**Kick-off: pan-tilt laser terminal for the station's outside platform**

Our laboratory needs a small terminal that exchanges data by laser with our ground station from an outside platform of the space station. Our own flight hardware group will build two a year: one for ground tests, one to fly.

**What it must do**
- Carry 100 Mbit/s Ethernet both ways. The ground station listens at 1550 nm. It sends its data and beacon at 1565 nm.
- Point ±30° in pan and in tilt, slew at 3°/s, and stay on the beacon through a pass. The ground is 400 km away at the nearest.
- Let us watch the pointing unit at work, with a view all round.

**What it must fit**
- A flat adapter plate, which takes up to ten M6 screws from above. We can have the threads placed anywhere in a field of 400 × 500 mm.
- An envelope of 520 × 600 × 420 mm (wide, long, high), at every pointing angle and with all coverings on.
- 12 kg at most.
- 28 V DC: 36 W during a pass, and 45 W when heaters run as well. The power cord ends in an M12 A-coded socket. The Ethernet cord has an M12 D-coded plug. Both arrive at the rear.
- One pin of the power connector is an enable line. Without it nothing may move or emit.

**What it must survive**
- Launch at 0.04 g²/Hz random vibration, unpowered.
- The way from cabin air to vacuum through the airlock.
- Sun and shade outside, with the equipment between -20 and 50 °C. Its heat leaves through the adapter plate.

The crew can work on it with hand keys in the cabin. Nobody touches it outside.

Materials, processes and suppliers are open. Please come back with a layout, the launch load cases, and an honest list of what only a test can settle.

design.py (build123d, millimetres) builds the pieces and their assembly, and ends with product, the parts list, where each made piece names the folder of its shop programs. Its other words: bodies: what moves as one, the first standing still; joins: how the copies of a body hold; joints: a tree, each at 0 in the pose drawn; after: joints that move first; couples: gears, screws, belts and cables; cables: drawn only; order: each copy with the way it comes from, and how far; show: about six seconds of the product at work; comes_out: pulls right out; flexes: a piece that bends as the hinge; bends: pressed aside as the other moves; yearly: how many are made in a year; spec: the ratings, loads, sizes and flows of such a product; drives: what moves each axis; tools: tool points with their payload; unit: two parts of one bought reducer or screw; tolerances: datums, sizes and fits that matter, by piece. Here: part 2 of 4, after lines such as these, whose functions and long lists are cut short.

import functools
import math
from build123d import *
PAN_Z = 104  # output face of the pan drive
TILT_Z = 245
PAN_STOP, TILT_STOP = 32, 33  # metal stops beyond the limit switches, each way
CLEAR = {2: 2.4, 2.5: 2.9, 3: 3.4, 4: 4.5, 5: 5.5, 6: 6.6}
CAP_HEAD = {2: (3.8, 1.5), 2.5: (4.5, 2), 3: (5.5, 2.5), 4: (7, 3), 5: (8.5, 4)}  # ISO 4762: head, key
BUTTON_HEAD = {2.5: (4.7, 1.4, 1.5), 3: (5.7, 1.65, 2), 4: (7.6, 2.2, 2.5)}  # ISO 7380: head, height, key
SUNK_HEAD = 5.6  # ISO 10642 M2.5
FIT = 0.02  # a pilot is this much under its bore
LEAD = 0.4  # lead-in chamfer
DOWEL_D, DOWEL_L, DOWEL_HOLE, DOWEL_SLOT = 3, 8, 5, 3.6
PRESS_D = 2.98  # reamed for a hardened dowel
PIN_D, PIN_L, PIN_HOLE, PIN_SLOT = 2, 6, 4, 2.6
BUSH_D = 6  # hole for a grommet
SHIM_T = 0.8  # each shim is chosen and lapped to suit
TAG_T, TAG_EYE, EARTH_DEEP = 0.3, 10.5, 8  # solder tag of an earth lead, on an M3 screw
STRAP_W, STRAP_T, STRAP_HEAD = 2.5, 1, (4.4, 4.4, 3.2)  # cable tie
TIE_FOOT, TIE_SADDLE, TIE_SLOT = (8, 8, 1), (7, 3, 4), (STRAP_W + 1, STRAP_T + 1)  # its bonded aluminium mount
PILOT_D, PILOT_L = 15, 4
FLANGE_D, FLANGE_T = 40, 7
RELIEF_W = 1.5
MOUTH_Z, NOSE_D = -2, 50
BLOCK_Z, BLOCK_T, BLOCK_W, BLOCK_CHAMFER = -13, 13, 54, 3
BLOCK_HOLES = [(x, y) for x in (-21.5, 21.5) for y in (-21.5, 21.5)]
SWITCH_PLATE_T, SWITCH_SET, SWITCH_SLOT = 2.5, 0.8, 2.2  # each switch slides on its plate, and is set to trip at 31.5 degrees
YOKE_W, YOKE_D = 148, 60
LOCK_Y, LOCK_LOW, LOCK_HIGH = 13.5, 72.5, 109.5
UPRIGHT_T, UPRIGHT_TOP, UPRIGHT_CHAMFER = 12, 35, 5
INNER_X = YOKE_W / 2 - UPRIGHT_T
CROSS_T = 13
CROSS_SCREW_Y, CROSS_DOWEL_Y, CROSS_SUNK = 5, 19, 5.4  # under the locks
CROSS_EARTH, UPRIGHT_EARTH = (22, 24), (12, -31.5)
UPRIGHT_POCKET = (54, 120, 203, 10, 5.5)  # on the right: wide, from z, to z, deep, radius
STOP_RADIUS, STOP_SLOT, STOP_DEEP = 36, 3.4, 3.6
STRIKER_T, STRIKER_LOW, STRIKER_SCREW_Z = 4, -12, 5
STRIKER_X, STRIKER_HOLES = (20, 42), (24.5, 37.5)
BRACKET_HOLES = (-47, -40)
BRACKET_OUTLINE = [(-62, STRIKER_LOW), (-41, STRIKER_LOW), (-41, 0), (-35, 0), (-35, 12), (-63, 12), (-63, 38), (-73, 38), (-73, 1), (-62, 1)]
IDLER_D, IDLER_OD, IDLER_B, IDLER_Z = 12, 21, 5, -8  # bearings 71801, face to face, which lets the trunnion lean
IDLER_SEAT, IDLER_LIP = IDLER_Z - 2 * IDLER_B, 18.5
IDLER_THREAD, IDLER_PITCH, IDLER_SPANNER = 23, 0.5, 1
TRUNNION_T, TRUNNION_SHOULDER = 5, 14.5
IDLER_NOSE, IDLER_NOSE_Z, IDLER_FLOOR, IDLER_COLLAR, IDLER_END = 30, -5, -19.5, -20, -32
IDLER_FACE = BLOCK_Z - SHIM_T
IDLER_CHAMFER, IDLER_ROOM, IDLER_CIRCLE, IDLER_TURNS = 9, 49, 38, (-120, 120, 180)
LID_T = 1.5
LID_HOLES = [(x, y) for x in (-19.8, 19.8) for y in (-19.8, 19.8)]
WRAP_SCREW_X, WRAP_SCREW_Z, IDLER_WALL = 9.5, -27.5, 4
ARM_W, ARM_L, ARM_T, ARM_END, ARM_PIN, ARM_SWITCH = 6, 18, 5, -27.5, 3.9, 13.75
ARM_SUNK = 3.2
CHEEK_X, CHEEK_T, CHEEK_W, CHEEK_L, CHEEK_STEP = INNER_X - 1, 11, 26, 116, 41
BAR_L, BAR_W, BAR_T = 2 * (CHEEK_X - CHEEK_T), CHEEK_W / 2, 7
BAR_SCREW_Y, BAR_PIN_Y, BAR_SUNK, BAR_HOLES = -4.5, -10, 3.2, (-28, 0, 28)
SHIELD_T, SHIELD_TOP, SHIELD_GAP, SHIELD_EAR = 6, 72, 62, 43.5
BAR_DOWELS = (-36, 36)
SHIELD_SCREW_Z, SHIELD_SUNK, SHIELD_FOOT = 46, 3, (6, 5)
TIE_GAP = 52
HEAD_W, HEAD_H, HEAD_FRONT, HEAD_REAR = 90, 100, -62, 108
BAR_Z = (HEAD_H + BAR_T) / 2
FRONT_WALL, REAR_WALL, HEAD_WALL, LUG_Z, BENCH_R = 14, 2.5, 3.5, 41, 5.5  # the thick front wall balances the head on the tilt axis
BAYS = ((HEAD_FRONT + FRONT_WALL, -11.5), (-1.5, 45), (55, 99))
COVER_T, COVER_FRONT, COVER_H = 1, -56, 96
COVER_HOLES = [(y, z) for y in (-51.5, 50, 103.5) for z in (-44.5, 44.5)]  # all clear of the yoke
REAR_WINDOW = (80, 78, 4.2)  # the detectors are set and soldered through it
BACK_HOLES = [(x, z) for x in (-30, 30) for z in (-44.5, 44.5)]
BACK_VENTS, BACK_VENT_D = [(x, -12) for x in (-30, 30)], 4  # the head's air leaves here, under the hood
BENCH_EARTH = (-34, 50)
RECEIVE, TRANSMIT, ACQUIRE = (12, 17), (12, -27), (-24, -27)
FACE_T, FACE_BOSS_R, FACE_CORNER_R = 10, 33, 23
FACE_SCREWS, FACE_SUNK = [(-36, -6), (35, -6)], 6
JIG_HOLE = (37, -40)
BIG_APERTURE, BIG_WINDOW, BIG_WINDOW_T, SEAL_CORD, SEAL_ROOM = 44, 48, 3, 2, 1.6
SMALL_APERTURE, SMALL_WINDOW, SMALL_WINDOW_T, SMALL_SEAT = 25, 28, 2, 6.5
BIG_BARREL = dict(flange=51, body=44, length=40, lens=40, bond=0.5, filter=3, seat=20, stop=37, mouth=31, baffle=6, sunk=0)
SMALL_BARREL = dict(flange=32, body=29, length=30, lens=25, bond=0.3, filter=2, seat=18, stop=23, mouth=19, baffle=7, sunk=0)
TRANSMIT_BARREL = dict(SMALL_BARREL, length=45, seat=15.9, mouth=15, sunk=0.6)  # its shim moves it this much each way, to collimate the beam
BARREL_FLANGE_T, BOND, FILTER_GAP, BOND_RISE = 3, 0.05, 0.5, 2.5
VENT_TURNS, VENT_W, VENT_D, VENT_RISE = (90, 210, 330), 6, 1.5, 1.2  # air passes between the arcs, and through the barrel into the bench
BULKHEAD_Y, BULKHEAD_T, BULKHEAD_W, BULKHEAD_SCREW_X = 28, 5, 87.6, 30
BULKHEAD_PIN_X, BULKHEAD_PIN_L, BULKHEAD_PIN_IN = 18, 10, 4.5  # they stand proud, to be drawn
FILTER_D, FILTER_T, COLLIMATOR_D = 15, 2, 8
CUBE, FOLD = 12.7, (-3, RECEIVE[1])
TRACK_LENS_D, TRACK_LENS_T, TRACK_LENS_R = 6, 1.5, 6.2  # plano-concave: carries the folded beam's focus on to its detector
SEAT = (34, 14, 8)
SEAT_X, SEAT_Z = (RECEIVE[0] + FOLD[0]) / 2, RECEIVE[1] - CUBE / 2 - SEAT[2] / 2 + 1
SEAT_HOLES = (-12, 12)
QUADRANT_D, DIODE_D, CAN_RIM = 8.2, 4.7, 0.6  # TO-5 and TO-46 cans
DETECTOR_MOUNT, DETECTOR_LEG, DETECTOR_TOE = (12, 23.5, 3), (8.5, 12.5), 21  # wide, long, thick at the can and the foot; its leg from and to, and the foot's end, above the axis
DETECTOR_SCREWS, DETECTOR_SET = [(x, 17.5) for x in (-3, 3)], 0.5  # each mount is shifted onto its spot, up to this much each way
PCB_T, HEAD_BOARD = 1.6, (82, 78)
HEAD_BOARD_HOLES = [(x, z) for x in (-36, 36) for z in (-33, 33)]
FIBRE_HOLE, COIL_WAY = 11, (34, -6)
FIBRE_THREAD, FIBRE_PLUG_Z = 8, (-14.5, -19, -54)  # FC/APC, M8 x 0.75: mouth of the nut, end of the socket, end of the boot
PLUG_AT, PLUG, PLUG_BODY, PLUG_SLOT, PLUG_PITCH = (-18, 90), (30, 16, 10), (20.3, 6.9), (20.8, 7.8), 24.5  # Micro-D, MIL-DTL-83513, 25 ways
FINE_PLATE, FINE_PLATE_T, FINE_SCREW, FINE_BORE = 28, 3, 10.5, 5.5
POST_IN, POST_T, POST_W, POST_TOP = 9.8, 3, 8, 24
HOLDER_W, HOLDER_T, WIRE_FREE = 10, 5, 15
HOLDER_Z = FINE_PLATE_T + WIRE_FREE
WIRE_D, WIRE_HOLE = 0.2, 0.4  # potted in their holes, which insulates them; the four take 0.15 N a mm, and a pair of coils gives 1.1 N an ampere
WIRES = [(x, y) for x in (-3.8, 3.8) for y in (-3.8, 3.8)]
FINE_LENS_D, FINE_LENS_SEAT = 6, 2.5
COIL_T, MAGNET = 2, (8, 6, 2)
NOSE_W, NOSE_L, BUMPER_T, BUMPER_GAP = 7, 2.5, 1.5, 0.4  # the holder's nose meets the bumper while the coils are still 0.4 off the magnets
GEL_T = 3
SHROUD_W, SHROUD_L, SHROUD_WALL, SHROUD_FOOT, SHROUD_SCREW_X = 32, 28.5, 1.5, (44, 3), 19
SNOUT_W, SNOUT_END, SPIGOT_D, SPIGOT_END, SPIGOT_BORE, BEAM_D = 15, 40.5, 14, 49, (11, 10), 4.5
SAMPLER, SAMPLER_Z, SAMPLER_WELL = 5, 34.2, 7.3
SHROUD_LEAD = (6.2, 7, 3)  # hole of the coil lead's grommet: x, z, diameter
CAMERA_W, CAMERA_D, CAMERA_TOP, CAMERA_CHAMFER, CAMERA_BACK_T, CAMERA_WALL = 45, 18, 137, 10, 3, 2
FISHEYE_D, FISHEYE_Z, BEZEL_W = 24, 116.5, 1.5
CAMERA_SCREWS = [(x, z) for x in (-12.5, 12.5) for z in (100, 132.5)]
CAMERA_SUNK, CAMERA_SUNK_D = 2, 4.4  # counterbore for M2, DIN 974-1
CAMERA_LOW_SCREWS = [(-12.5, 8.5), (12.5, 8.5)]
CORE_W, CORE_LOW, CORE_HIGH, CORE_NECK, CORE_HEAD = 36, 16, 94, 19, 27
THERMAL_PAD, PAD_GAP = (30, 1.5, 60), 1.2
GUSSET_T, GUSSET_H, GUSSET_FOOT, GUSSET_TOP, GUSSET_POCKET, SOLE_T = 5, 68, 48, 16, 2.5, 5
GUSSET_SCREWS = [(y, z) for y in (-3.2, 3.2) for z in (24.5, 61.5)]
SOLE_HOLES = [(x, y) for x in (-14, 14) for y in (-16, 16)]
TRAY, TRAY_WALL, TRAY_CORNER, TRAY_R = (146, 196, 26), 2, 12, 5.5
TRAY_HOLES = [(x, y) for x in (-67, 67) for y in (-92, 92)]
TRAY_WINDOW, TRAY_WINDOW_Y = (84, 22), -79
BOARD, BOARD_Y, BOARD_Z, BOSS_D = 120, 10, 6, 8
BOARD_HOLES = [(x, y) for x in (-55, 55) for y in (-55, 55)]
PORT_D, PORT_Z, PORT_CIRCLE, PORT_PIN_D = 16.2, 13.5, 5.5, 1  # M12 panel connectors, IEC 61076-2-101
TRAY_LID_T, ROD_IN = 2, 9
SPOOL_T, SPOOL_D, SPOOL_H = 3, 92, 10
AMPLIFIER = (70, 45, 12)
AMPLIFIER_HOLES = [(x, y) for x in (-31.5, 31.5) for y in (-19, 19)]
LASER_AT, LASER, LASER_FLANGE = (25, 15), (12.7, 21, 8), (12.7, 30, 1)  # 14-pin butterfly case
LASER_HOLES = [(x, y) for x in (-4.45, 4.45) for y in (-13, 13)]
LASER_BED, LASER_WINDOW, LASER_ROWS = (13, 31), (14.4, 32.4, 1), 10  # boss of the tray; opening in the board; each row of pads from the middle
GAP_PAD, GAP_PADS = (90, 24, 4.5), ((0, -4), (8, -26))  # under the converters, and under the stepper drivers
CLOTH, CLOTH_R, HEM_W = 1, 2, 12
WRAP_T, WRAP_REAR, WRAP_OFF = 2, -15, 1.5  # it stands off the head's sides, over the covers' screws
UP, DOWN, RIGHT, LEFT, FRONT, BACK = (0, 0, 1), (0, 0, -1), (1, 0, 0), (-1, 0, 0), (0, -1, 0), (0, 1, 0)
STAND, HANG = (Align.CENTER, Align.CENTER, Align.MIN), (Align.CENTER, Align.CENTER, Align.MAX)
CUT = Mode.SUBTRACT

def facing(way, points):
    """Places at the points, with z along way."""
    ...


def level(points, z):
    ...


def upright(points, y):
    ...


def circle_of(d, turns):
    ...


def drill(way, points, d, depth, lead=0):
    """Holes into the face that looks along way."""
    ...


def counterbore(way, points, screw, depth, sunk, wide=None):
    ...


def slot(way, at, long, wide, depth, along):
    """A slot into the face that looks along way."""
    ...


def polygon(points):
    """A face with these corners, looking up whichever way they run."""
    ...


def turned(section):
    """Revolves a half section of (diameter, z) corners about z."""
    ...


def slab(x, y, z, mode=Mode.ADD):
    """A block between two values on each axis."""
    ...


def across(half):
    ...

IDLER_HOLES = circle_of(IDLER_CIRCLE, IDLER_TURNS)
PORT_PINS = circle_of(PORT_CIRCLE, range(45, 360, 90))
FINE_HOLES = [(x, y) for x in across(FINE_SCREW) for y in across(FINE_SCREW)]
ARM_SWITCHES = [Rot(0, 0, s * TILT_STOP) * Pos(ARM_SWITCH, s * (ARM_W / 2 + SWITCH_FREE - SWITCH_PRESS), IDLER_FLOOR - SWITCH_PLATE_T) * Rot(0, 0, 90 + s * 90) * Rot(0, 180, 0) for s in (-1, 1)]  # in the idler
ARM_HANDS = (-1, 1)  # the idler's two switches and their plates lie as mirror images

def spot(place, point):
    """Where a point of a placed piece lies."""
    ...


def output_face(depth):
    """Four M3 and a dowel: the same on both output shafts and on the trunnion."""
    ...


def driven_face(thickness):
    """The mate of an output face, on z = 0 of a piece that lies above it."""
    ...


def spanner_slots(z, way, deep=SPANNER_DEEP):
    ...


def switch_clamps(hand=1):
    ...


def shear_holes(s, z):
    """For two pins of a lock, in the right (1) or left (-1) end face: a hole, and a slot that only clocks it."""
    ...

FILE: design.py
def yoke_upright(s):
    """s is 1 on the right and -1 on the left; the origin is the crossing of the axes."""
    inner, outer, inward, outward = s * INNER_X, s * YOKE_W / 2, (-s, 0, 0), (s, 0, 0)
    wide, low, high, deep, radius = UPRIGHT_POCKET
    joint = PAN_Z + CROSS_T / 2 - TILT_Z
    with BuildPart() as post:
        slab((inner, outer), across(YOKE_D / 2), (PAN_Z - TILT_Z, UPRIGHT_TOP))
        chamfer(post.edges().filter_by(Axis.X).group_by(Axis.Z)[-1], UPRIGHT_CHAMFER)
        swing = TILT_STOP - math.degrees((STOP_SLOT - DOWEL_D) / 2 / STOP_RADIUS)
        with BuildSketch(Plane.YZ.offset(inner)):  # slot of the tilt stop pin
            SlotArc(Edge.make_circle(STOP_RADIUS, start_angle=270 - swing, end_angle=270 + swing), STOP_SLOT)
        extrude(amount=s * STOP_DEEP, mode=CUT)
        counterbore(outward, [(outer, y, joint) for y in across(CROSS_SCREW_Y)], 5, UPRIGHT_T, CROSS_SUNK)
        drill(inward, [(inner, -CROSS_DOWEL_Y, joint)], DOWEL_D, DOWEL_HOLE)
        slot(inward, (inner, CROSS_DOWEL_Y, joint), DOWEL_SLOT, DOWEL_D, DOWEL_HOLE, BACK)  # the second dowel only clocks the upright
        drill(outward, [(outer, *UPRIGHT_EARTH)], 3, EARTH_DEEP - 0.5)
        drill(outward, [(outer, y, LOCK_HIGH - TILT_Z) for y in across(LOCK_Y)], 5, UPRIGHT_T)
        shear_holes(s, LOCK_HIGH - TILT_Z)
        drill(outward, [(outer, BAR_SCREW_Y, -BAR_Z)], 6.5, UPRIGHT_T)  # way to the lower bar's screw
        if s > 0:
            with BuildSketch(Plane.YZ.offset(outer)):
                with Locations((0, (low + high) / 2 - TILT_Z)):
                    RectangleRounded(wide, high - low, radius)
            extrude(amount=-deep, mode=CUT)
            drill(outward, [(outer, 0, 0)], NOSE_D, UPRIGHT_T, LEAD)
            drill(outward, [(outer, y, z) for y, z in BLOCK_HOLES], 4, 10)
        else:  # left solid, to stiffen the head sideways
            drill(outward, [(outer, 0, 0)], IDLER_NOSE, UPRIGHT_T, LEAD)
            drill(inward, [(inner, 0, 0)], FLANGE_D + 3, TRUNNION_T)
            drill(outward, [(outer, y, -x) for x, y in IDLER_HOLES], 3, UPRIGHT_T - TRUNNION_T)
    return post.part


def make_right_upright():
    return yoke_upright(1)


def make_left_upright():
    return yoke_upright(-1)


def striker_plate(outline, holes):
    with BuildPart() as plate:
        with BuildSketch():
            add(polygon(outline))
            fillet(vertices(), 2)
            with Locations(*[(x, STRIKER_SCREW_Z) for x in holes]):
                Circle(CLEAR[3] / 2, mode=CUT)
        extrude(amount=STRIKER_T)
    return plate.part


def make_striker():
    a, b = STRIKER_X
    return striker_plate([(a, STRIKER_LOW), (b, STRIKER_LOW), (b, CROSS_T - 1), (a, CROSS_T - 1)], STRIKER_HOLES)


def make_harness_bracket():
    """The left striker, with a riser to which the harness is laced."""
    return striker_plate(BRACKET_OUTLINE, BRACKET_HOLES)


def trunnion_outside():
    pilot, end = PILOT_D - FIT, IDLER_SEAT + 0.2
    return [(pilot - 2 * LEAD, PILOT_L), (pilot, PILOT_L - LEAD), (pilot, 0), (FLANGE_D, 0), (FLANGE_D, 0.4 - TRUNNION_T), (TRUNNION_SHOULDER, 0.4 - TRUNNION_T), (TRUNNION_SHOULDER, IDLER_Z),
            (IDLER_D, IDLER_Z), (IDLER_D, end + LEAD), (IDLER_D - 2 * LEAD, end)]


def make_trunnion():
    end = trunnion_outside()[-1][1]
    with BuildPart() as trunnion:
        turned([(0, PILOT_L), *trunnion_outside(), (0, end)])
        output_face(TRUNNION_T)
        drill(DOWN, [(0, 0, end)], 3, 7.5)
        drill(DOWN, [(ARM_PIN, 0, end)], PIN_D, PIN_HOLE)
    return trunnion.part


def octagon():
    with BuildSketch() as outline:
        Rectangle(BLOCK_W, BLOCK_W)
        chamfer(vertices(), IDLER_CHAMFER)
    return outline.sketch


def idler_outside():
    nose, collar = IDLER_NOSE - FIT, BLOCK_W - 0.4
    return [(nose - 2 * LEAD, IDLER_NOSE_Z), (nose, IDLER_NOSE_Z - LEAD), (nose, IDLER_FACE), (collar, IDLER_FACE), (collar, IDLER_COLLAR)]


def idler_inside():
    mouth = IDLER_Z - 0.5
    return [(IDLER_THREAD, IDLER_NOSE_Z), (IDLER_THREAD, mouth + RELIEF_W), (IDLER_THREAD + 0.4, mouth + RELIEF_W), (IDLER_THREAD + 0.4, mouth), (IDLER_OD + 2 * LEAD, mouth), (IDLER_OD, mouth - LEAD),
            (IDLER_OD, IDLER_SEAT), (IDLER_LIP, IDLER_SEAT), (IDLER_LIP, IDLER_COLLAR)]


def make_idler_housing():
    with BuildPart() as housing:
        extrude(Pos(0, 0, IDLER_END) * octagon(), IDLER_COLLAR - IDLER_END)
        turned(idler_outside() + idler_inside()[::-1])
        drill(DOWN, [(0, 0, IDLER_END)], IDLER_ROOM, IDLER_FLOOR - IDLER_END)
        drill(DOWN, level(IDLER_HOLES, IDLER_FLOOR), CLEAR[3], IDLER_FACE - IDLER_FLOOR)
        drill(DOWN, [spot(seat, (*p, -SWITCH_PLATE_T)) for seat, hand in zip(ARM_SWITCHES, ARM_HANDS) for p in switch_clamps(hand)], 2, IDLER_FACE - IDLER_FLOOR)
        drill(DOWN, level(LID_HOLES, IDLER_END), 2.5, 6.5)
        drill(FRONT, [(x, -BLOCK_W / 2, WRAP_SCREW_Z) for x in across(WRAP_SCREW_X)], 3, 6)
        drill(BACK, [(0, BLOCK_W / 2, WRAP_SCREW_Z)], BUSH_D, 5.5)
    return housing.part


def make_idler_retainer():
    """Clamps the outer rings of the idle bearings, which preloads them."""
    thick = IDLER_NOSE_Z - IDLER_Z
    with BuildPart() as ring:
        turned([(IDLER_LIP, 0), (IDLER_THREAD - 0.6, 0), (IDLER_THREAD, 0.3), (IDLER_THREAD, thick - 0.3), (IDLER_THREAD - 0.6, thick), (IDLER_LIP, thick)])
        spanner_slots(thick, 1, IDLER_SPANNER)
    return ring.part


def make_idler_shim():
    """Lapped so that the cradle stands between the uprights without bending them."""
    with BuildPart() as shim:
        with BuildSketch():
            Circle(IDLER_ROOM / 2)
            Circle(IDLER_NOSE / 2 + 0.2, mode=CUT)
            with Locations(*IDLER_HOLES):
                Circle(CLEAR[3] / 2, mode=CUT)
        extrude(amount=SHIM_T)
    return shim.part


def make_idler_lid():
    with BuildPart() as lid:
        extrude(octagon(), LID_T)
        drill(DOWN, level(LID_HOLES, 0), CLEAR[2.5], LID_T)
    return lid.part


def make_limit_arm():
    """Clamps the idle bearings' inner rings and presses the tilt limit switches."""
    top = IDLER_SEAT
    with BuildPart() as arm:
        with BuildSketch(Plane.XY.offset(ARM_END)):
            Circle(TRUNNION_SHOULDER / 2)
            Rectangle(ARM_L, ARM_W, align=(Align.MIN, Align.CENTER))
            fillet(vertices().filter_by(lambda v: abs(v.Y) > 1), 1.6)
        extrude(amount=ARM_T)
        with Locations((0, 0, top)):
            Cylinder(TRUNNION_SHOULDER / 2, top - ARM_END - ARM_T, align=HANG)
        counterbore(DOWN, [(0, 0, ARM_END)], 3, top - ARM_END, ARM_SUNK)
        drill(UP, [(ARM_PIN, 0, top)], PIN_D, PIN_HOLE)
    return arm.part


def make_idle_inner_ring():
    with BuildPart() as ring:
        turned([(IDLER_D, 0), (14.9, 0), (14.9, IDLER_B), (IDLER_D, IDLER_B)])
    return ring.part


def make_idle_outer_ring():
    with BuildPart() as ring:
        turned([(15, 0.3), (18.4, 0.3), (18.4, 0), (IDLER_OD, 0), (IDLER_OD, IDLER_B), (18.4, IDLER_B), (18.4, IDLER_B - 0.3), (15, IDLER_B - 0.3)])
    return ring.part


# ================================================================ cradle
def cradle_cheek(top):
    """Lies on an output face; x runs along it, and top says which way is up. The shield and the tie sit in its two steps."""
    with BuildPart() as cheek:
        Box(CHEEK_L, CHEEK_W, CHEEK_T, align=STAND)
        for s in (-1, 1):
            with BuildSketch():
                with Locations((s * (CHEEK_STEP + 20), 20)):
                    Rectangle(40, 40)
            extrude(amount=CHEEK_T, mode=CUT)
        driven_face(CHEEK_T)
        drill(DOWN, [(-top * STOP_RADIUS, 0, 0)], PRESS_D, DOWEL_HOLE)
        drill(DOWN, [(top * BAR_Z, BAR_SCREW_Y, 0)], CLEAR[3], CHEEK_T)
        counterbore(DOWN, [(-top * BAR_Z, BAR_SCREW_Y, 0)], 3, CHEEK_T, BAR_SUNK)
        drill(UP, [(x, BAR_PIN_Y, CHEEK_T) for x in across(BAR_Z)], PIN_D, PIN_HOLE)
        counterbore(FRONT, [(x, -CHEEK_W / 2, CHEEK_T / 2) for x in across(SHIELD_SCREW_Z)], 3, CHEEK_W / 2, SHIELD_SUNK)
    return cheek.part


def make_cradle_cheek():
    return cradle_cheek(1)


def make_left_cheek():
    return cradle_cheek(-1)


def cradle_bar(lower):
    """The upper bar locates the head in the cradle. The lower one only clocks it: all its pins stand in slots."""
    with BuildPart() as bar:
        slab(across(BAR_L / 2), (-BAR_W, 0), across(BAR_T / 2))
        counterbore(UP, [(x, -BAR_W / 2, BAR_T / 2) for x in BAR_HOLES], 3, BAR_T, BAR_SUNK)
        for s, x in zip((-1, 1), BAR_DOWELS):
            end, dowel = (s * BAR_L / 2, BAR_PIN_Y, 0), (x, -BAR_W / 2, -BAR_T / 2)
            drill((s, 0, 0), [(s * BAR_L / 2, BAR_SCREW_Y, 0)], 3, 8.5)
            if lower:
                slot((s, 0, 0), end, PIN_SLOT, PIN_D, PIN_HOLE, UP)
            else:
                drill((s, 0, 0), [end], PIN_D, PIN_HOLE)
            if lower or s < 0:
                slot(DOWN, dowel, DOWEL_SLOT, DOWEL_D, DOWEL_HOLE, RIGHT)
            else:
                drill(DOWN, [dowel], DOWEL_D, DOWEL_HOLE)
    return bar.part


def make_cradle_bar():
    return cradle_bar(False)


def make_lower_bar():
    return cradle_bar(True)


def bridge(half, rounded):
    """A plate across both cheeks, from the right half of its outline; the corners named in rounded get a radius."""
    with BuildPart() as plate:
        with BuildSketch(Plane.XZ):
            add(polygon(half + [(-x, z) for x, z in half[::-1]]))
            for k, radius in rounded:
                fillet(vertices().filter_by(lambda v: math.dist((abs(v.X), v.Y), half[k]) < 0.01), radius)
        extrude(amount=-SHIELD_T)
        drill(FRONT, [(x, 0, SHIELD_SCREW_Z) for x in across(CHEEK_X - CHEEK_T / 2)], 3, SHIELD_T)
    return plate.part


def make_shield():
    inner, ear = BAR_L / 2, YOKE_W / 2
    with BuildPart() as shield:
        add(bridge([(inner, SHIELD_GAP), (inner, CHEEK_STEP + 0.2), (CHEEK_X - 2.3, CHEEK_STEP + 0.2), (CHEEK_X, SHIELD_EAR), (ear, SHIELD_EAR), (ear, SHIELD_TOP)], [(0, 3.2), (3, 3.2), (5, 3)]))
        for s in (-1, 1):  # a foot behind each ear
            slab((s * (INNER_X + 1), s * ear), (SHIELD_T, SHIELD_T + SHIELD_FOOT[0]), (SHIELD_EAR, SHIELD_EAR + SHIELD_FOOT[1]))
    return shield.part


def make_cradle_tie():
    inner = BAR_L / 2
    return bridge([(inner, TIE_GAP + 2), (inner, CHEEK_STEP + 0.2), (CHEEK_X, CHEEK_STEP + 0.2), (CHEEK_X, TIE_GAP + 8)], [(0, 3.2), (3, 3)])


# ================================================================ optical head
BARRELS = ((RECEIVE, BIG_BARREL), (TRANSMIT, TRANSMIT_BARREL), (ACQUIRE, SMALL_BARREL))
DETECTED = (FOLD, ACQUIRE, RECEIVE)  # axes of the tracking, acquisition and data detectors
BULKHEAD_PINS = [(x, BULKHEAD_Y + BULKHEAD_T / 2) for x in across(BULKHEAD_PIN_X)]
BENCH_X = HEAD_W / 2 - COVER_T
PLUG_HOLES = [(PLUG_AT[0] + x, PLUG_AT[1]) for x in across(PLUG_PITCH / 2)]


def make_optical_bench():
    with BuildPart() as bench:
        with BuildSketch(Plane.XZ.offset(-HEAD_FRONT)):
            RectangleRounded(HEAD_W, HEAD_H, 2)
        extrude(amount=HEAD_FRONT - COVER_FRONT)
        slab(across(BENCH_X), (COVER_FRONT, HEAD_REAR), across(HEAD_H / 2))
        with BuildSketch(Plane.YZ):  # open from side to side, with lugs between the bays
            for (a, b), high in [*[(bay, HEAD_H - 2 * HEAD_WALL) for bay in BAYS], ((BAYS[0][0] + 10, HEAD_REAR - REAR_WALL), 2 * LUG_Z)]:
                with Locations(((a + b) / 2, 0)):
                    RectangleRounded(b - a, high, BENCH_R)
        extrude(amount=HEAD_W, both=True, mode=CUT)
        for aperture, barrel in BARRELS:
            drill(FRONT, upright([aperture], HEAD_FRONT), barrel["body"], FRONT_WALL + 3)
            drill(FRONT, upright([aperture], HEAD_FRONT), barrel["flange"] + 0.4, BARREL_FLANGE_T + (barrel["sunk"] + SHIM_T if barrel["sunk"] else 0))
        drill(FRONT, upright(FACE_SCREWS, HEAD_FRONT), 4, FRONT_WALL)
        drill(FRONT, upright([JIG_HOLE], HEAD_FRONT), 7, 5)  # seat of the alignment jig
        for s in (-1, 1):
            drill((s, 0, 0), [(s * BENCH_X, y, z) for y, z in COVER_HOLES], 2.5, 6.5)
            drill((0, 0, s), [(x, -BAR_W / 2, s * HEAD_H / 2) for x in BAR_HOLES], 3, HEAD_H / 2 - LUG_Z)
            drill((0, 0, s), [(x, -BAR_W / 2, s * HEAD_H / 2) for x in BAR_DOWELS], DOWEL_D, DOWEL_HOLE)
            drill((0, 0, s), [(x, BULKHEAD_Y + BULKHEAD_T / 2, s * HEAD_H / 2) for x in across(BULKHEAD_SCREW_X)], CLEAR[2.5], HEAD_WALL, (SUNK_HEAD - CLEAR[2.5]) / 2)
        with BuildSketch(Plane.XY.offset(HEAD_H / 2)):
            with Locations(PLUG_AT):
                RectangleRounded(*PLUG_SLOT, 1.1)
        extrude(amount=LUG_Z - HEAD_H / 2, mode=CUT)
        drill(UP, level(PLUG_HOLES, HEAD_H / 2), 2, HEAD_H / 2 - LUG_Z)
        drill(UP, level(BULKHEAD_PINS, HEAD_H / 2), PIN_D, HEAD_WALL)
        drill(UP, level([BENCH_EARTH], HEAD_H / 2), 3, HEAD_H / 2 - LUG_Z)
        with BuildSketch(Plane.XZ.offset(-HEAD_REAR)):
            RectangleRounded(*REAR_WINDOW)
        extrude(amount=REAR_WALL + BENCH_R, mode=CUT)
        drill(BACK, upright(BACK_HOLES, HEAD_REAR), 2.5, 6.5)
    return bench.part


def make_head_cover():
    with BuildPart() as cover:
        with BuildSketch():
            with Locations(((COVER_FRONT + 0.4 + HEAD_REAR) / 2, 0)):
                RectangleRounded(HEAD_REAR - COVER_FRONT - 0.4, COVER_H, 2)
            with Locations(*COVER_HOLES):
                Circle(CLEAR[2.5] / 2, mode=CUT)
        extrude(amount=COVER_T)
    return cover.part


def make_back_cover():
    """x is right and y is up; z = 0 is its outside."""
    with BuildPart() as cover:
        with BuildSketch():
            RectangleRounded(2 * BENCH_X, COVER_H, 2)
            for points, d in ((BACK_HOLES, CLEAR[2.5]), (BACK_VENTS, BACK_VENT_D), ([TRANSMIT], FIBRE_HOLE)):
                with Locations(*points):
                    Circle(d / 2, mode=CUT)
        extrude(amount=COVER_T)
    return cover.part


def make_window_plate():
    """z = 0 lies on the bench; x is right and y is up."""
    (cx, cy), left, low = RECEIVE, -HEAD_W / 2, -HEAD_H / 2
    with BuildPart() as plate:
        with BuildSketch():
            with BuildLine():
                Polyline((left, low + FACE_CORNER_R), (left, cy), (cx - FACE_BOSS_R, cy))
                ThreePointArc((cx - FACE_BOSS_R, cy), (cx, cy + FACE_BOSS_R), (cx + FACE_BOSS_R, cy))
                Polyline((cx + FACE_BOSS_R, cy), (cx + FACE_BOSS_R, TRANSMIT[1]), (cx + FACE_CORNER_R, TRANSMIT[1]))
                RadiusArc((cx + FACE_CORNER_R, TRANSMIT[1]), (cx, low), FACE_CORNER_R)
                Line((cx, low), (left + FACE_CORNER_R, low))
                RadiusArc((left + FACE_CORNER_R, low), (left, low + FACE_CORNER_R), FACE_CORNER_R)
            make_face()
            corners = ((left, cy), (cx - FACE_BOSS_R, cy), (cx + FACE_BOSS_R, TRANSMIT[1]), (cx + FACE_CORNER_R, TRANSMIT[1]))
            fillet(vertices().filter_by(lambda v: any(math.dist((v.X, v.Y), c) < 0.01 for c in corners)), 2.6)
        extrude(amount=FACE_T, dir=UP)
        chamfer(plate.faces().sort_by(Axis.Z)[-1].edges(), 0.8)
        drill(UP, level([RECEIVE], FACE_T), BIG_APERTURE, FACE_T, 1.5)
        drill(DOWN, level([RECEIVE], 0), BIG_WINDOW + 0.4, BIG_WINDOW_T + SEAL_ROOM)
        drill(UP, level([TRANSMIT, ACQUIRE], FACE_T), SMALL_APERTURE, FACE_T, 1.5)
        drill(DOWN, level([TRANSMIT, ACQUIRE], 0), SMALL_WINDOW + 2 * SMALL_BARREL["bond"], SMALL_SEAT)
        drill(UP, level(FACE_SCREWS, FACE_T), CLEAR[4], FACE_T)
        drill(UP, level(FACE_SCREWS, FACE_T), 8.5, FACE_SUNK, 0.8)
    return plate.part


def barrel_outside(b):
    body = b["body"] - BOND
    return [(b["flange"], 0), (b["flange"], -BARREL_FLANGE_T), (body, -BARREL_FLANGE_T), (body, LEAD - b["length"]), (body - 2 * LEAD, -b["length"])]


def barrel_bore(b):
    return b["lens"] + 2 * b["bond"]


def barrel_inside(b):
    bore = barrel_bore(b)
    return [(bore + 2 * LEAD, 0), (bore, -LEAD), (bore, -b["seat"]), (b["stop"], -b["seat"]), (b["mouth"], -b["length"])]


def barrel_vents(b):
    """The mouth of each vent, and the way that it looks."""
    return [((*at, VENT_RISE - b["seat"]), (*way, 0)) for at, way in zip(circle_of(b["body"], VENT_TURNS), circle_of(2, VENT_TURNS))]


def lens_barrel(b):
    with BuildPart() as barrel:
        turned(barrel_outside(b) + barrel_inside(b)[::-1])
        for at, way in barrel_vents(b):
            drill(way, [at], VENT_D, (b["body"] - b["lens"]) / 2)
    return barrel.part


def make_bond(b):
    """The glass is centred on three shims while the silicone cures; they leave the gaps."""
    with BuildPart() as arcs:
        turned([(b["lens"], 0), (barrel_bore(b), 0), (barrel_bore(b), b["filter"]), (b["lens"], b["filter"])])
        with PolarLocations(b["lens"] / 2, len(VENT_TURNS), VENT_TURNS[0]):
            Box(VENT_W, VENT_W, b["filter"], align=STAND, mode=CUT)
    return arcs.part


def make_large_barrel():
    return lens_barrel(BIG_BARREL)


def make_small_barrel():
    return lens_barrel(SMALL_BARREL)


def make_transmit_barrel():
    return lens_barrel(TRANSMIT_BARREL)


def baffle_inside(b):
    """Three steps that catch stray light."""
    step = b["baffle"] / 3
    return [(b["lens"] - 1.6 - 0.6 * k, -step * (k + end)) for k in range(3) for end in (0, 1)]


def baffle(b):
    with BuildPart() as ring:
        turned([(barrel_bore(b) - BOND, 0), (barrel_bore(b) - BOND, -b["baffle"]), *baffle_inside(b)[::-1]])
    return ring.part


def make_large_baffle():
    return baffle(BIG_BARREL)


def make_small_baffle():
    return baffle(SMALL_BARREL)


def make_lens(d, front_r, rear_r, thick):
    """The rear rim lies on z = 0; a rear radius of 0 is flat."""
    sag = lambda r, y: r - math.sqrt(r * r - y * y) if r else 0
    low = -sag(rear_r, d / 2)
    with BuildPart() as lens:
        with BuildSketch(Plane.XZ):
            with BuildLine():
                top = ThreePointArc(*[(y, low + thick - sag(front_r, y)) for y in (0, d / 4, d / 2)])
                under = ThreePointArc(*[(y, low + sag(rear_r, y)) for y in (0, d / 4, d / 2)]) if rear_r else Line((0, 0), (d / 2, 0))
                Line(top @ 0, under @ 0)
                Line(top @ 1, under @ 1)
            make_face()
        revolve(axis=Axis.Z)
    return lens.part


def make_disc(d, thick):
    with BuildPart() as disc:
        Cylinder(d / 2, thick, align=STAND)
    return disc.part


def make_window_seal():
    with BuildPart() as seal:
        Torus((BIG_WINDOW - SEAL_CORD) / 2, SEAL_CORD / 2)
    return seal.part


def make_bulkhead():
    half = HEAD_H / 2 - HEAD_WALL - 0.03
    with BuildPart() as wall:
        slab(across(BULKHEAD_W / 2), (0, BULKHEAD_T), across(half))
        chamfer(wall.edges().filter_by(Axis.Y), 1)
        drill(FRONT, upright([RECEIVE, ACQUIRE], 0), FILTER_D - 2, BULKHEAD_T)
        drill(FRONT, upright([RECEIVE, ACQUIRE], 0), FILTER_D + 0.4, FILTER_T)
        drill(FRONT, upright([TRANSMIT], 0), COLLIMATOR_D, BULKHEAD_T)
        drill(FRONT, [(TRANSMIT[0] + x, 0, TRANSMIT[1] + z) for x, z in FINE_HOLES], 2.5, BULKHEAD_T)
        drill(FRONT, [(TRANSMIT[0] + x, 0, TRANSMIT[1]) for x in across(SHROUD_SCREW_X)], 2.5, BULKHEAD_T)
        drill(FRONT, [(a[0] + x, 0, a[1] + z) for a in DETECTED for x, z in DETECTOR_SCREWS], 2, BULKHEAD_T)
        drill(UP, [(x, BULKHEAD_T / 2, half) for x, _ in BULKHEAD_PINS], PIN_D, BULKHEAD_PIN_IN + 1)
        drill(FRONT, upright(HEAD_BOARD_HOLES, 0), 3, BULKHEAD_T)
        drill(FRONT, [(SEAT_X + x, 0, SEAT_Z) for x in SEAT_HOLES], CLEAR[2.5], BULKHEAD_T)
        drill(FRONT, upright([COIL_WAY], 0), BUSH_D, BULKHEAD_T)
        for s in (-1, 1):
            drill((0, 0, s), [(x, BULKHEAD_T / 2, s * half) for x in across(BULKHEAD_SCREW_X)], 2.5, 8.5)
    return wall.part


def make_splitter_seat():
    wide, long, high = SEAT
    with BuildPart() as seat:
        slab(across(wide / 2), (0, long), across(high / 2))
        for x in (RECEIVE[0], FOLD[0]):  # beds of the splitter and the mirror
            slab((x - SEAT_X - CUBE / 2 - 0.1, x - SEAT_X + CUBE / 2 + 0.1), (0, long), (high / 2 - 1, high), CUT)
        drill(FRONT, [(x, 0, 0) for x in SEAT_HOLES], 2.5, 7)
    return seat.part


def make_cube(side):
    with BuildPart() as cube:
        Box(side, side, side)
    return cube.part


def make_tracking_lens():
    with BuildPart() as lens:
        Cylinder(TRACK_LENS_D / 2, 2 * TRACK_LENS_T, align=STAND)
        with Locations((0, 0, TRACK_LENS_T + TRACK_LENS_R)):
            Sphere(TRACK_LENS_R, mode=CUT)
    return lens.part


def make_fold_mirror():
    with BuildPart() as prism:
        extrude(polygon([(-CUBE / 2, -CUBE / 2), (CUBE / 2, -CUBE / 2), (-CUBE / 2, CUBE / 2)]), CUBE / 2, both=True)
    return prism.part

def make_collimator():
    end = FIBRE_PLUG_Z[1]
    with BuildPart() as body:
        turned([(0, 0), (COLLIMATOR_D - BOND, 0), (COLLIMATOR_D - BOND, -BULKHEAD_T), (11, -BULKHEAD_T), (11, end + 6), (FIBRE_THREAD, end + 6), (FIBRE_THREAD, end), (2.5, end), (2.5, end + 6), (0, end + 6)])
    return body.part


def make_fibre_plug():
    mouth, end, boot = FIBRE_PLUG_Z
    with BuildPart() as plug:
        turned([(0, end + 6), (2.48, end + 6), (2.48, end - 0.5), (FIBRE_THREAD, end - 0.5), (FIBRE_THREAD, mouth), (10, mouth), (10, end - 6), (6.5, end - 6), (6.5, end - 13), (5.5, end - 13), (3.5, boot), (0, boot)])
    return plug.part


def make_detector(d):
    with BuildPart() as can:
        turned([(0, 0), (d + 1, 0), (d + 1, CAN_RIM), (d, CAN_RIM), (d, 5), (d - 2, 5), (d - 2, 4.6), (0, 4.6)])
    return can.part


def detector_mount(can):
    """Stands on its shim behind the bulkhead, at z = 0, and holds one can on the z axis."""
    (wide, long, thick), (low, high) = DETECTOR_MOUNT, DETECTOR_LEG
    with BuildPart() as mount:
        with BuildSketch(Plane.YZ):
            add(polygon([(low, 0), (DETECTOR_TOE, 0), (DETECTOR_TOE, -thick), (high, -thick), (high, -long), (-wide / 2, -long), (-wide / 2, thick - long), (low, thick - long)]))
            fillet(vertices().filter_by(lambda v: any(math.dist((v.X, v.Y), c) < 0.01 for c in ((low, thick - long), (high, -thick)))), 2.1)
        extrude(amount=wide / 2, both=True)
        drill(DOWN, [(0, 0, -long)], can + BOND, thick)
        drill(DOWN, [(0, (low + high) / 2, -long)], PIN_D, PIN_HOLE)  # the alignment stage's probe leads it by this hole
        drill(UP, level(DETECTOR_SCREWS, 0), 2 + 2 * DETECTOR_SET, thick)
    return mount.part


def make_quadrant_mount():
    return detector_mount(QUADRANT_D)


def make_diode_mount():
    return detector_mount(DIODE_D)


def make_detector_shim():
    """Chosen and lapped to focus its detector."""
    with BuildPart() as shim:
        with BuildSketch():
            with Locations((0, (DETECTOR_LEG[0] + DETECTOR_TOE) / 2)):
                RectangleRounded(DETECTOR_MOUNT[0], DETECTOR_TOE - DETECTOR_LEG[0], 1)
            with Locations(*DETECTOR_SCREWS):
                Circle(CLEAR[2] / 2, mode=CUT)
        extrude(amount=SHIM_T)
    return shim.part


def make_focus_shim():
    """Lies under the transmit barrel's flange."""
    return make_washer(TRANSMIT_BARREL["body"] + 0.2, TRANSMIT_BARREL["flange"], SHIM_T)


def make_actuator_yoke():
    with BuildPart() as yoke:
        Box(FINE_PLATE, FINE_PLATE, FINE_PLATE_T, align=STAND)
        chamfer(yoke.edges().filter_by(Axis.Z), 2)
        with PolarLocations(POST_IN + POST_T / 2, 4):
            Box(POST_T, POST_W, POST_TOP, align=STAND)
        drill(DOWN, [(0, 0, 0)], FINE_BORE, FINE_PLATE_T)
        drill(DOWN, level(WIRES, 0), WIRE_HOLE, FINE_PLATE_T)
        drill(DOWN, level(FINE_HOLES, 0), CLEAR[2.5], FINE_PLATE_T)
    return yoke.part


def make_lens_holder():
    with BuildPart() as holder:
        Box(HOLDER_W, HOLDER_W, HOLDER_T, align=STAND)
        Box(NOSE_W, NOSE_W, HOLDER_T + NOSE_L, align=STAND)
        drill(DOWN, [(0, 0, 0)], FINE_LENS_D - 1, HOLDER_T + NOSE_L)
        drill(DOWN, [(0, 0, 0)], FINE_LENS_D + 0.1, FINE_LENS_SEAT)
        drill(DOWN, level(WIRES, 0), WIRE_HOLE, 4)
    return holder.part


def make_suspension_wires():
    with BuildPart() as wires:
        with Locations(*level(WIRES, 0.3)):
            Cylinder(WIRE_D / 2, HOLDER_Z + 3.2, align=STAND)
    return wires.part


def make_voice_coil():
    with BuildPart() as coil:
        with BuildSketch():
            RectangleRounded(HOLDER_T, 8, 1.8)
            RectangleRounded(1.6, 4.6, 0.5, mode=CUT)
        extrude(amount=COIL_T)
    return coil.part


def make_magnet():
    with BuildPart() as magnet:
        Box(MAGNET[1], MAGNET[0], MAGNET[2], align=HANG)
    return magnet.part


def make_lens_bumper():
    """Lies on the four posts, and stops the holder's nose on every side."""
    wide = 2 * (POST_IN + POST_T)
    with BuildPart() as bumper:
        with BuildSketch():
            Rectangle(wide, wide)
            chamfer(vertices(), (wide - POST_W) / 2 - 1)
            Rectangle(NOSE_W + 2 * BUMPER_GAP, NOSE_W + 2 * BUMPER_GAP, mode=CUT)
        extrude(amount=BUMPER_T)
    return bumper.part


def make_damping_gel():
    with BuildPart() as gel:
        Box(HOLDER_W, HOLDER_W, GEL_T, align=STAND)
        drill(DOWN, [(0, 0, 0)], FINE_BORE + 1, GEL_T)
        drill(DOWN, level(WIRES, 0), WIRE_D, GEL_T)
    return gel.part


def make_beam_shroud():
    """Its snout holds the sampler, which turns a little of the steered beam up to the monitor detector."""
    room, top = SHROUD_W - 2 * SHROUD_WALL, (0, SNOUT_W / 2, SAMPLER_Z)
    with BuildPart() as shroud:
        for wide, long, radius, high in ((SHROUD_FOOT[0], SHROUD_W, 3, SHROUD_FOOT[1]), (SHROUD_W, SHROUD_W, 3, SHROUD_L), (SNOUT_W, SNOUT_W, 1, SNOUT_END)):
            with BuildSketch():
                RectangleRounded(wide, long, radius)
            extrude(amount=high)
        Cylinder(SPIGOT_D / 2, SPIGOT_END, align=STAND)
        with BuildSketch():
            RectangleRounded(room, room, 3.2)
        extrude(amount=SHROUD_L - SHROUD_WALL, mode=CUT)
        drill(UP, [(0, 0, SPIGOT_END)], *SPIGOT_BORE)
        drill(UP, [(0, 0, SPIGOT_END)], BEAM_D, SPIGOT_END)
        drill(BACK, [top], QUADRANT_D + BOND, (SNOUT_W - SAMPLER) / 2 - 0.4)
        drill(BACK, [top], SAMPLER_WELL, (SNOUT_W + SAMPLER) / 2)
        drill(BACK, [(SHROUD_LEAD[0], SHROUD_W / 2, SHROUD_LEAD[1])], SHROUD_LEAD[2], SHROUD_WALL)
        drill(DOWN, [(x, 0, 0) for x in across(SHROUD_SCREW_X)], CLEAR[2.5], SHROUD_FOOT[1])
    return shroud.part


def head_board():
    """Seen from its parts, which face the rear: x is the head's x, and y points down."""
    with BuildPart() as board:
        Box(*HEAD_BOARD, PCB_T, align=STAND)
        drill(DOWN, level(HEAD_BOARD_HOLES, 0), 3.2, PCB_T)
        drill(DOWN, [(TRANSMIT[0], -TRANSMIT[1], 0)], FIBRE_HOLE, PCB_T)
    return board.part


def make_detector_board():
    return head_board()


def make_servo_board():
    return head_board()


def make_head_connector():
    wide, long, high = PLUG
    with BuildPart() as plug:
        slab(across(wide / 2), (-long + 5, 5), (0, high))
        chamfer(plug.edges().filter_by(Axis.Z), 1)
        with BuildSketch():
            RectangleRounded(*PLUG_BODY, 0.5)
        extrude(amount=-8)
        counterbore(UP, [(x, 0, high) for x in across(PLUG_PITCH / 2)], 2, high, high - 4)
    return plug.part


# ================================================================ monitor camera
def camera_outline():
    with BuildSketch() as outline:
        with Locations((0, SOLE_T)):
            Rectangle(CAMERA_W, CAMERA_TOP - SOLE_T, align=(Align.CENTER, Align.MIN))
        chamfer(vertices().group_by(Axis.Y)[-1], CAMERA_CHAMFER)
    return outline.sketch


def core_outline(play):
    with BuildSketch() as outline:
        with Locations((0, (CORE_LOW + CORE_HIGH) / 2)):
            RectangleRounded(CORE_W - play, CORE_HIGH - CORE_LOW - play, 3.2)
        with Locations((0, (CORE_HIGH + FISHEYE_Z) / 2 - 2)):
            Rectangle(CORE_NECK - play, FISHEYE_Z - CORE_HIGH + 4)
        with Locations((0, FISHEYE_Z)):
            Circle((CORE_HEAD - play) / 2)
    return outline.sketch


def make_camera_shell():
    front, split = -CAMERA_D / 2, CAMERA_D / 2 - CAMERA_BACK_T
    with BuildPart() as shell:
        extrude(Plane.XZ.offset(-front) * camera_outline(), split - front, dir=BACK)
        chamfer(shell.faces().sort_by(Axis.Y)[0].edges(), 0.6)
        extrude(Plane.XZ.offset(-front - CAMERA_WALL) * core_outline(0), CAMERA_D, dir=BACK, mode=CUT)
        drill(FRONT, [(0, front, FISHEYE_Z)], FISHEYE_D + 0.4, CAMERA_WALL)
        counterbore(FRONT, upright(CAMERA_SCREWS, front), 2, CAMERA_D, CAMERA_SUNK, CAMERA_SUNK_D)
        drill(BACK, upright(CAMERA_LOW_SCREWS, split), 2, 5)
        for s in (-1, 1):
            drill((s, 0, 0), [(s * CAMERA_W / 2, y, z) for y, z in GUSSET_SCREWS], 2, (CAMERA_W - CORE_W) / 2)
        drill(DOWN, [(0, 0, SOLE_T)], BUSH_D + 2, CORE_LOW - SOLE_T)  # cable
    return shell.part


def make_camera_back():
    rear = CAMERA_D / 2
    with BuildPart() as back:
        extrude(Plane.XZ.offset(-rear) * camera_outline(), CAMERA_BACK_T, dir=FRONT)
        chamfer(back.faces().sort_by(Axis.Y)[-1].edges(), 0.6)
        drill(BACK, [(0, rear, FISHEYE_Z)], FISHEYE_D + 0.4, CAMERA_BACK_T)
        drill(BACK, upright(CAMERA_SCREWS, rear), 2, CAMERA_BACK_T)
        drill(BACK, upright(CAMERA_LOW_SCREWS, rear), CLEAR[2], CAMERA_BACK_T)
    return back.part


def make_camera_core():
    front, split = CAMERA_WALL - CAMERA_D / 2, CAMERA_D / 2 - CAMERA_BACK_T
    with BuildPart() as core:
        extrude(Plane.XZ.offset(-front) * core_outline(0.3), split - front - PAD_GAP, dir=BACK)
        with Locations(*facing(BACK, [(0, split - PAD_GAP, FISHEYE_Z)])):
            Cylinder(FISHEYE_D / 2, PAD_GAP + CAMERA_BACK_T - CAMERA_WALL, align=STAND)
    return core.part


def make_thermal_pad():
    with BuildPart() as pad:
        Box(*THERMAL_PAD)
    return pad.part


def make_fisheye():
    rim = FISHEYE_D / 2 - BEZEL_W
    with BuildPart() as lens:
        with BuildSketch(Plane.XZ):
            with BuildLine():
                Polyline((0, 7.5), (0, 0), (rim, 0), (rim, 3.6))
                RadiusArc((rim, 3.6), (0, 7.5), -15.5)
            make_face()
        revolve(axis=Axis.Z)
    return lens.part


def make_fisheye_bezel():
    bore = FISHEYE_D - 2 * BEZEL_W
    with BuildPart() as bezel:
        turned([(bore, 0), (FISHEYE_D, 0), (FISHEYE_D, 2.8), (bore + 1, 3.6), (bore, 3.6)])
    return bezel.part


def make_camera_foot():
    inner = CAMERA_W / 2 + 0.03
    outer = CAMERA_W / 2 + GUSSET_T
    with BuildPart() as foot:
        extrude(Plane.YZ * polygon([(-GUSSET_FOOT / 2, 0), (GUSSET_FOOT / 2, 0), (GUSSET_TOP / 2, GUSSET_H), (-GUSSET_TOP / 2, GUSSET_H)]), outer, both=True)
        slab(across(inner), across(GUSSET_FOOT), (SOLE_T, GUSSET_H), CUT)
        with BuildSketch(mode=Mode.PRIVATE) as pockets:
            add(polygon([(-6, 7), (6, 7), (6, 47), (-6, 47)]))
            for s in (-1, 1):
                add(polygon([(s * 8, 7), (s * 20, 7), (s * 12.3, 41), (s * 8, 41)]))
            fillet(vertices(), 1.6)
        for s in (-1, 1):
            extrude(Plane.YZ.offset(s * outer) * pockets.sketch, GUSSET_POCKET, both=True, mode=CUT)
            counterbore((s, 0, 0), [(s * outer, y, z) for y, z in GUSSET_SCREWS], 2, GUSSET_T, GUSSET_POCKET)
        drill(DOWN, level(SOLE_HOLES, 0), CLEAR[4], SOLE_T)
        drill(DOWN, [(0, 0, 0)], BUSH_D, SOLE_T)
    return foot.part


# ================================================================ electronics
def tray_outline():
    with BuildSketch() as outline:
        RectangleRounded(*TRAY[:2], 4)
        with Locations(*TRAY_HOLES):
            Circle(CLEAR[4] / 2, mode=CUT)
    return outline.sketch


def tray(port):
    wide, long, high = TRAY
    with BuildPart() as frame:
        extrude(tray_outline(), high)
        with BuildSketch(Plane.XY.offset(TRAY_WALL)):
            RectangleRounded(wide - 2 * TRAY_WALL, long - 2 * TRAY_CORNER, TRAY_R)
            RectangleRounded(wide - 2 * TRAY_CORNER, long - 2 * TRAY_WALL, TRAY_R)
        extrude(amount=high, mode=CUT)
        bosses = [(x, BOARD_Y + y) for x, y in BOARD_HOLES]
        with Locations(*bosses):
            Cylinder(BOSS_D / 2, BOARD_Z, align=STAND)
        drill(UP, level(bosses, BOARD_Z), 3, BOARD_Z)
        with BuildSketch():  # the cables rise through this window
            with Locations((0, TRAY_WINDOW_Y)):
                RectangleRounded(*TRAY_WINDOW, TRAY_R)
        extrude(amount=TRAY_WALL, mode=CUT)
        if port:
            drill(BACK, [(0, long / 2, PORT_Z)], PORT_D, TRAY_WALL)
    return frame.part


def make_tray():
    return tray(False)


def make_connector_tray():
    return tray(True)


def make_laser_tray():
    """The seed laser is screwed to its boss, which takes the cooler's heat."""
    at = Pos(LASER_AT[0], BOARD_Y + LASER_AT[1])
    with BuildPart() as frame:
        add(tray(False))
        with Locations(at):
            Box(*LASER_BED, BOARD_Z, align=STAND)
        drill(UP, [spot(at, (*p, BOARD_Z)) for p in LASER_HOLES], 2, BOARD_Z)
    return frame.part


def make_gap_pad():
    with BuildPart() as pad:
        Box(*GAP_PAD, align=STAND)
    return pad.part


def make_tray_lid():
    with BuildPart() as lid:
        extrude(tray_outline(), TRAY_LID_T)
    return lid.part


def tray_board():
    with BuildPart() as board:
        Box(BOARD, BOARD, PCB_T, align=STAND)
        drill(DOWN, level(BOARD_HOLES, 0), 3.2, PCB_T)
    return board.part


def make_power_board():
    return tray_board()


def make_driver_board():
    return tray_board()


def make_controller_board():
    return tray_board()


def make_modem_board():
    return tray_board()


def make_laser_board():
    with BuildPart() as board:
        add(tray_board())
        with BuildSketch(), Locations(LASER_AT):
            RectangleRounded(*LASER_WINDOW)
        extrude(amount=PCB_T, mode=CUT)
    return board.part


def make_fibre_spool():
    with BuildPart() as spool:
        with BuildSketch():
            RectangleRounded(BOARD, BOARD, 4)
        extrude(amount=SPOOL_T)
        turned([(SPOOL_D - 4, SPOOL_T), (SPOOL_D, SPOOL_T), (SPOOL_D, SPOOL_H), (SPOOL_D - 4, SPOOL_H)])
        slab(across(18), (-BOARD / 2, 0), (SPOOL_T, SPOOL_H), CUT)  # the amplifier's leads pass here
        drill(DOWN, level(BOARD_HOLES, 0), CLEAR[3], SPOOL_T)
        drill(DOWN, level(AMPLIFIER_HOLES, 0), 2.5, SPOOL_T)
    return spool.part


def make_fibre_coil():
    with BuildPart() as coil:
        turned([(SPOOL_D + 0.1, 0), (SPOOL_D + 8, 0), (SPOOL_D + 8, 3), (SPOOL_D + 0.1, 3)])
    return coil.part


def make_fibre_amplifier():
    with BuildPart() as module:
        Box(*AMPLIFIER, align=STAND)
        fillet(module.edges().filter_by(Axis.Z), 2)
        counterbore(UP, level(AMPLIFIER_HOLES, AMPLIFIER[2]), 2.5, AMPLIFIER[2], AMPLIFIER[2] - 5)
    return module.part


def make_seed_laser():
    with BuildPart() as laser:
        Box(*LASER_FLANGE, align=STAND)
        Box(*LASER, align=STAND)
        with Locations(*facing(FRONT, [(0, -LASER[1] / 2, 5)])):
            Cone(2.5, 1.2, 16, align=STAND)
        drill(DOWN, level(LASER_HOLES, 0), CLEAR[2], LASER_FLANGE[2])
    return laser.part


def make_panel_socket():
    with BuildPart() as socket:
        turned([(12, 4), (19.2, 4), (20, 3.6), (20, 0), (16, 0), (16, -15), (7, -15), (7, -19), (0, -19), (0, 3.5), (8.4, 3.5), (8.4, -5), (12, -5)])
        drill(UP, level(PORT_PINS, 3.5), PORT_PIN_D, 8)
    return socket.part


def make_power_inlet():
    """M12 A, male: the platform's live cord ends in sockets, and its nut goes on the M12 x 1 thread."""
    with BuildPart() as inlet:
        turned([(8.5, 14), (11, 14), (12, 13.5), (12, 4), (19.2, 4), (20, 3.6), (20, 0), (16, 0), (16, -15), (7, -15), (7, -19), (0, -19), (0, 5), (8.5, 5)])
        with Locations(*level(PORT_PINS, 5)):
            Cylinder(PORT_PIN_D / 2, 6, align=STAND)
    return inlet.part


# ================================================================ standard parts
def hexagon(flats, z, height, mode=Mode.ADD):
    with BuildSketch(Plane.XY.offset(z)) as outline:
        RegularPolygon(flats / 2, 6, major_radius=False)
    extrude(outline.sketch, height, mode=mode)


def shank(d, length):
    return [(d, -length + 0.12 * d), (0.76 * d, -length), (0, -length)]


@functools.cache
def make_cap_screw(d, length):
    head, key = CAP_HEAD[d]
    with BuildPart() as screw:
        turned([(0, d), (head - 0.2 * d, d), (head, 0.9 * d), (head, 0), (d, 0), *shank(d, length)])
        hexagon(key, 0.45 * d, d, CUT)
    return screw.part


@functools.cache
def make_button_screw(d, length):
    head, high, key = BUTTON_HEAD[d]
    with BuildPart() as screw:
        turned([(0, high), (0.55 * head, high), (0.9 * head, 0.45 * high), (head, 0.15 * high), (head, 0), (d, 0), *shank(d, length)])
        hexagon(key, 0.4 * high, high, CUT)
    return screw.part


def make_sunk_screw(d, length):
    with BuildPart() as screw:
        turned([(0, 0), (SUNK_HEAD, 0), (d, (d - SUNK_HEAD) / 2), *shank(d, length)])
        hexagon(1.5, -1.1, 2, CUT)
    return screw.part


def make_set_screw(d, length):
    with BuildPart() as screw:
        turned([(0, 0), (d, 0), *shank(d, length)])
        hexagon(0.45 * d, -0.6 * d, d, CUT)
    return screw.part


def make_rod(d, length):
    with BuildPart() as rod:
        turned([(0, 0), (d, 0), *shank(d, length)])
    return rod.part


@functools.cache
def make_dowel(d, length):
    with BuildPart() as dowel:
        Cylinder(d / 2, length, align=STAND)
        chamfer(dowel.edges().filter_by(GeomType.CIRCLE), 0.1 * d)
    return dowel.part


def make_nut(d, flats, high):
    with BuildPart() as nut:
        hexagon(flats, 0, high)
        drill(DOWN, [(0, 0, 0)], d, high)
    return nut.part


def make_standoff(length):
    with BuildPart() as post:
        hexagon(5.5, 0, length)
        Cylinder(1.5, 6, align=HANG)
        drill(UP, [(0, 0, length)], 3, 7)
    return post.part


def make_washer(d, outer, thick):
    with BuildPart() as washer:
        turned([(d, 0), (outer, 0), (outer, thick), (d, thick)])
    return washer.part


def make_earth_tag():
    with BuildPart() as tag:
        with BuildSketch():
            Circle(2.75)
            with Locations((TAG_EYE / 2, 0)):
                SlotCenterToCenter(TAG_EYE, 3)
            Circle(1.6, mode=CUT)
            with Locations((TAG_EYE, 0)):
                Circle(0.7, mode=CUT)
        extrude(amount=TAG_T)
    return tag.part


def make_grommet(wall, hole=BUSH_D, bore=4):
    """Its rear lip snaps out behind the wall."""
    with BuildPart() as grommet:
        turned([(bore, -wall - 1.2), (hole - 0.6, -wall - 1.2), (hole + 1, -wall - 0.3), (hole + 1, -wall), (hole, -wall), (hole, 0), (hole + 2, 0), (hole + 2, 0.8), (bore + 0.8, 0.8), (bore, 0.4)])
    return grommet.part


def make_tie_mount():
    """Bonded on z = 0; the bundle lies on its saddle, along x."""
    with BuildPart() as mount:
        Box(*TIE_FOOT, align=STAND)
        Box(*TIE_SADDLE, align=STAND)
        with Locations((0, 0, TIE_FOOT[2])):
            Box(TIE_SLOT[0], TIE_SADDLE[1], TIE_SLOT[1], align=STAND, mode=CUT)
    return mount.part


def make_cable_tie(d):
    """Placed like its mount: the strap goes through the slot and round a bundle of this diameter."""
    middle, edge = Vector(0, TIE_SADDLE[2] + d / 2), Vector(TIE_SADDLE[1] / 2, TIE_FOOT[2] + TIE_SLOT[1])
    reach = edge - middle
    tangent = middle + reach.normalized().rotate(Axis.Z, math.degrees(math.acos(d / 2 / reach.length))) * d / 2
    with BuildSketch() as held:
        with Locations(middle):
            Circle(d / 2)
        add(polygon([(edge.X, edge.Y), (tangent.X, tangent.Y), (-tangent.X, tangent.Y), (-edge.X, edge.Y)]))
    with BuildPart() as tie:
        with BuildSketch(Plane.YZ):
            add(held.sketch)
            offset(amount=STRAP_T)
            add(held.sketch, mode=CUT)
        extrude(amount=STRAP_W / 2, both=True)
        with Locations((0, 0, TIE_SADDLE[2] + d + 0.3)):
            Box(*STRAP_HEAD, align=STAND)
    return tie.part


# ================================================================ blankets
def fold_frames(parent, flap, t):
    """Where a flap's fold begins on its parent panel, the height of the fold's axis, and where the flap lies."""
    a, b, angle = flap[:3]
    start = parent * Pos(*a) * Rot(0, 0, math.degrees(math.atan2(b[1] - a[1], b[0] - a[0])))
    axis = t + CLOTH_R if angle > 0 else -CLOTH_R
    return start, axis, start * Pos(0, 0, axis) * Rot(angle, 0, 0) * Pos(0, 0, -axis)


def flap_outline(flap):
    return [(0, 0), (math.dist(flap[0], flap[1]), 0), *flap[3]]


def fold(parent, flaps, t):
    """Adds each flap with its fold, and the flaps that it carries."""
    for flap in flaps:
        start, axis, lying = fold_frames(parent, flap, t)
        long = math.dist(flap[0], flap[1])
        edge = start * (Plane.XZ * polygon([(0, 0), (long, 0), (long, t), (0, t)]))
        way = Axis(spot(start, (0, 0, axis)), Plane(start).x_dir * flap[2])
        revolve(edge, way, abs(flap[2]))
        extrude(lying * polygon(flap_outline(flap)), t)
        fold(lying, flap[4:], t)


def folded(panel, flaps, t=CLOTH, holes=()):
    """holes: each a place on the cloth, with z across it, and a diameter."""
    with BuildPart() as blanket:
        extrude(polygon(panel[0]), t)
        for opening in panel[1:]:
            extrude(polygon(opening), t, mode=CUT)
        fold(Pos(), flaps, t)
        for place, d in holes:
            with Locations(place):
                Cylinder(d / 2, 3 * WRAP_T, mode=CUT)
    return blanket.part


def flat_cloth(outline, t=CLOTH):
    with BuildPart() as cloth:
        extrude(polygon(outline), t)
    return cloth.part


def inset(points, by):
    """The corners of an outline moved inward."""
    turn = math.copysign(1, sum(a[0] * b[1] - b[0] * a[1] for a, b in zip(points, [*points[1:], points[0]])))
    moved = []
    for k, p in enumerate(points):
        before, after = (Vector(*p) - Vector(*points[k - 1])).normalized(), (Vector(*points[(k + 1) % len(points)]) - Vector(*p)).normalized()
        shift = (before + after) * (turn * by / (1 + before.dot(after)))
        moved.append((p[0] - shift.Y, p[1] + shift.X))
    return moved


def hem(outline, first, last, wide=HEM_W):
    """The turned-over strip along an outline, from one corner to another."""
    inner = inset(outline, wide)
    corners = [k % len(outline) for k in range(first, last + 1)]
    return flat_cloth([outline[k] for k in corners] + [inner[k] for k in corners[::-1]])


def face_plane(faces, name, out=0):
    """The inside of a blanket's face, or a plane so far out from it; its x lies level."""
    at, way = faces[name]
    return Plane(at, x_dir=(-way[1], way[0], 0) if way[0] or way[1] else RIGHT, z_dir=way).offset(out)
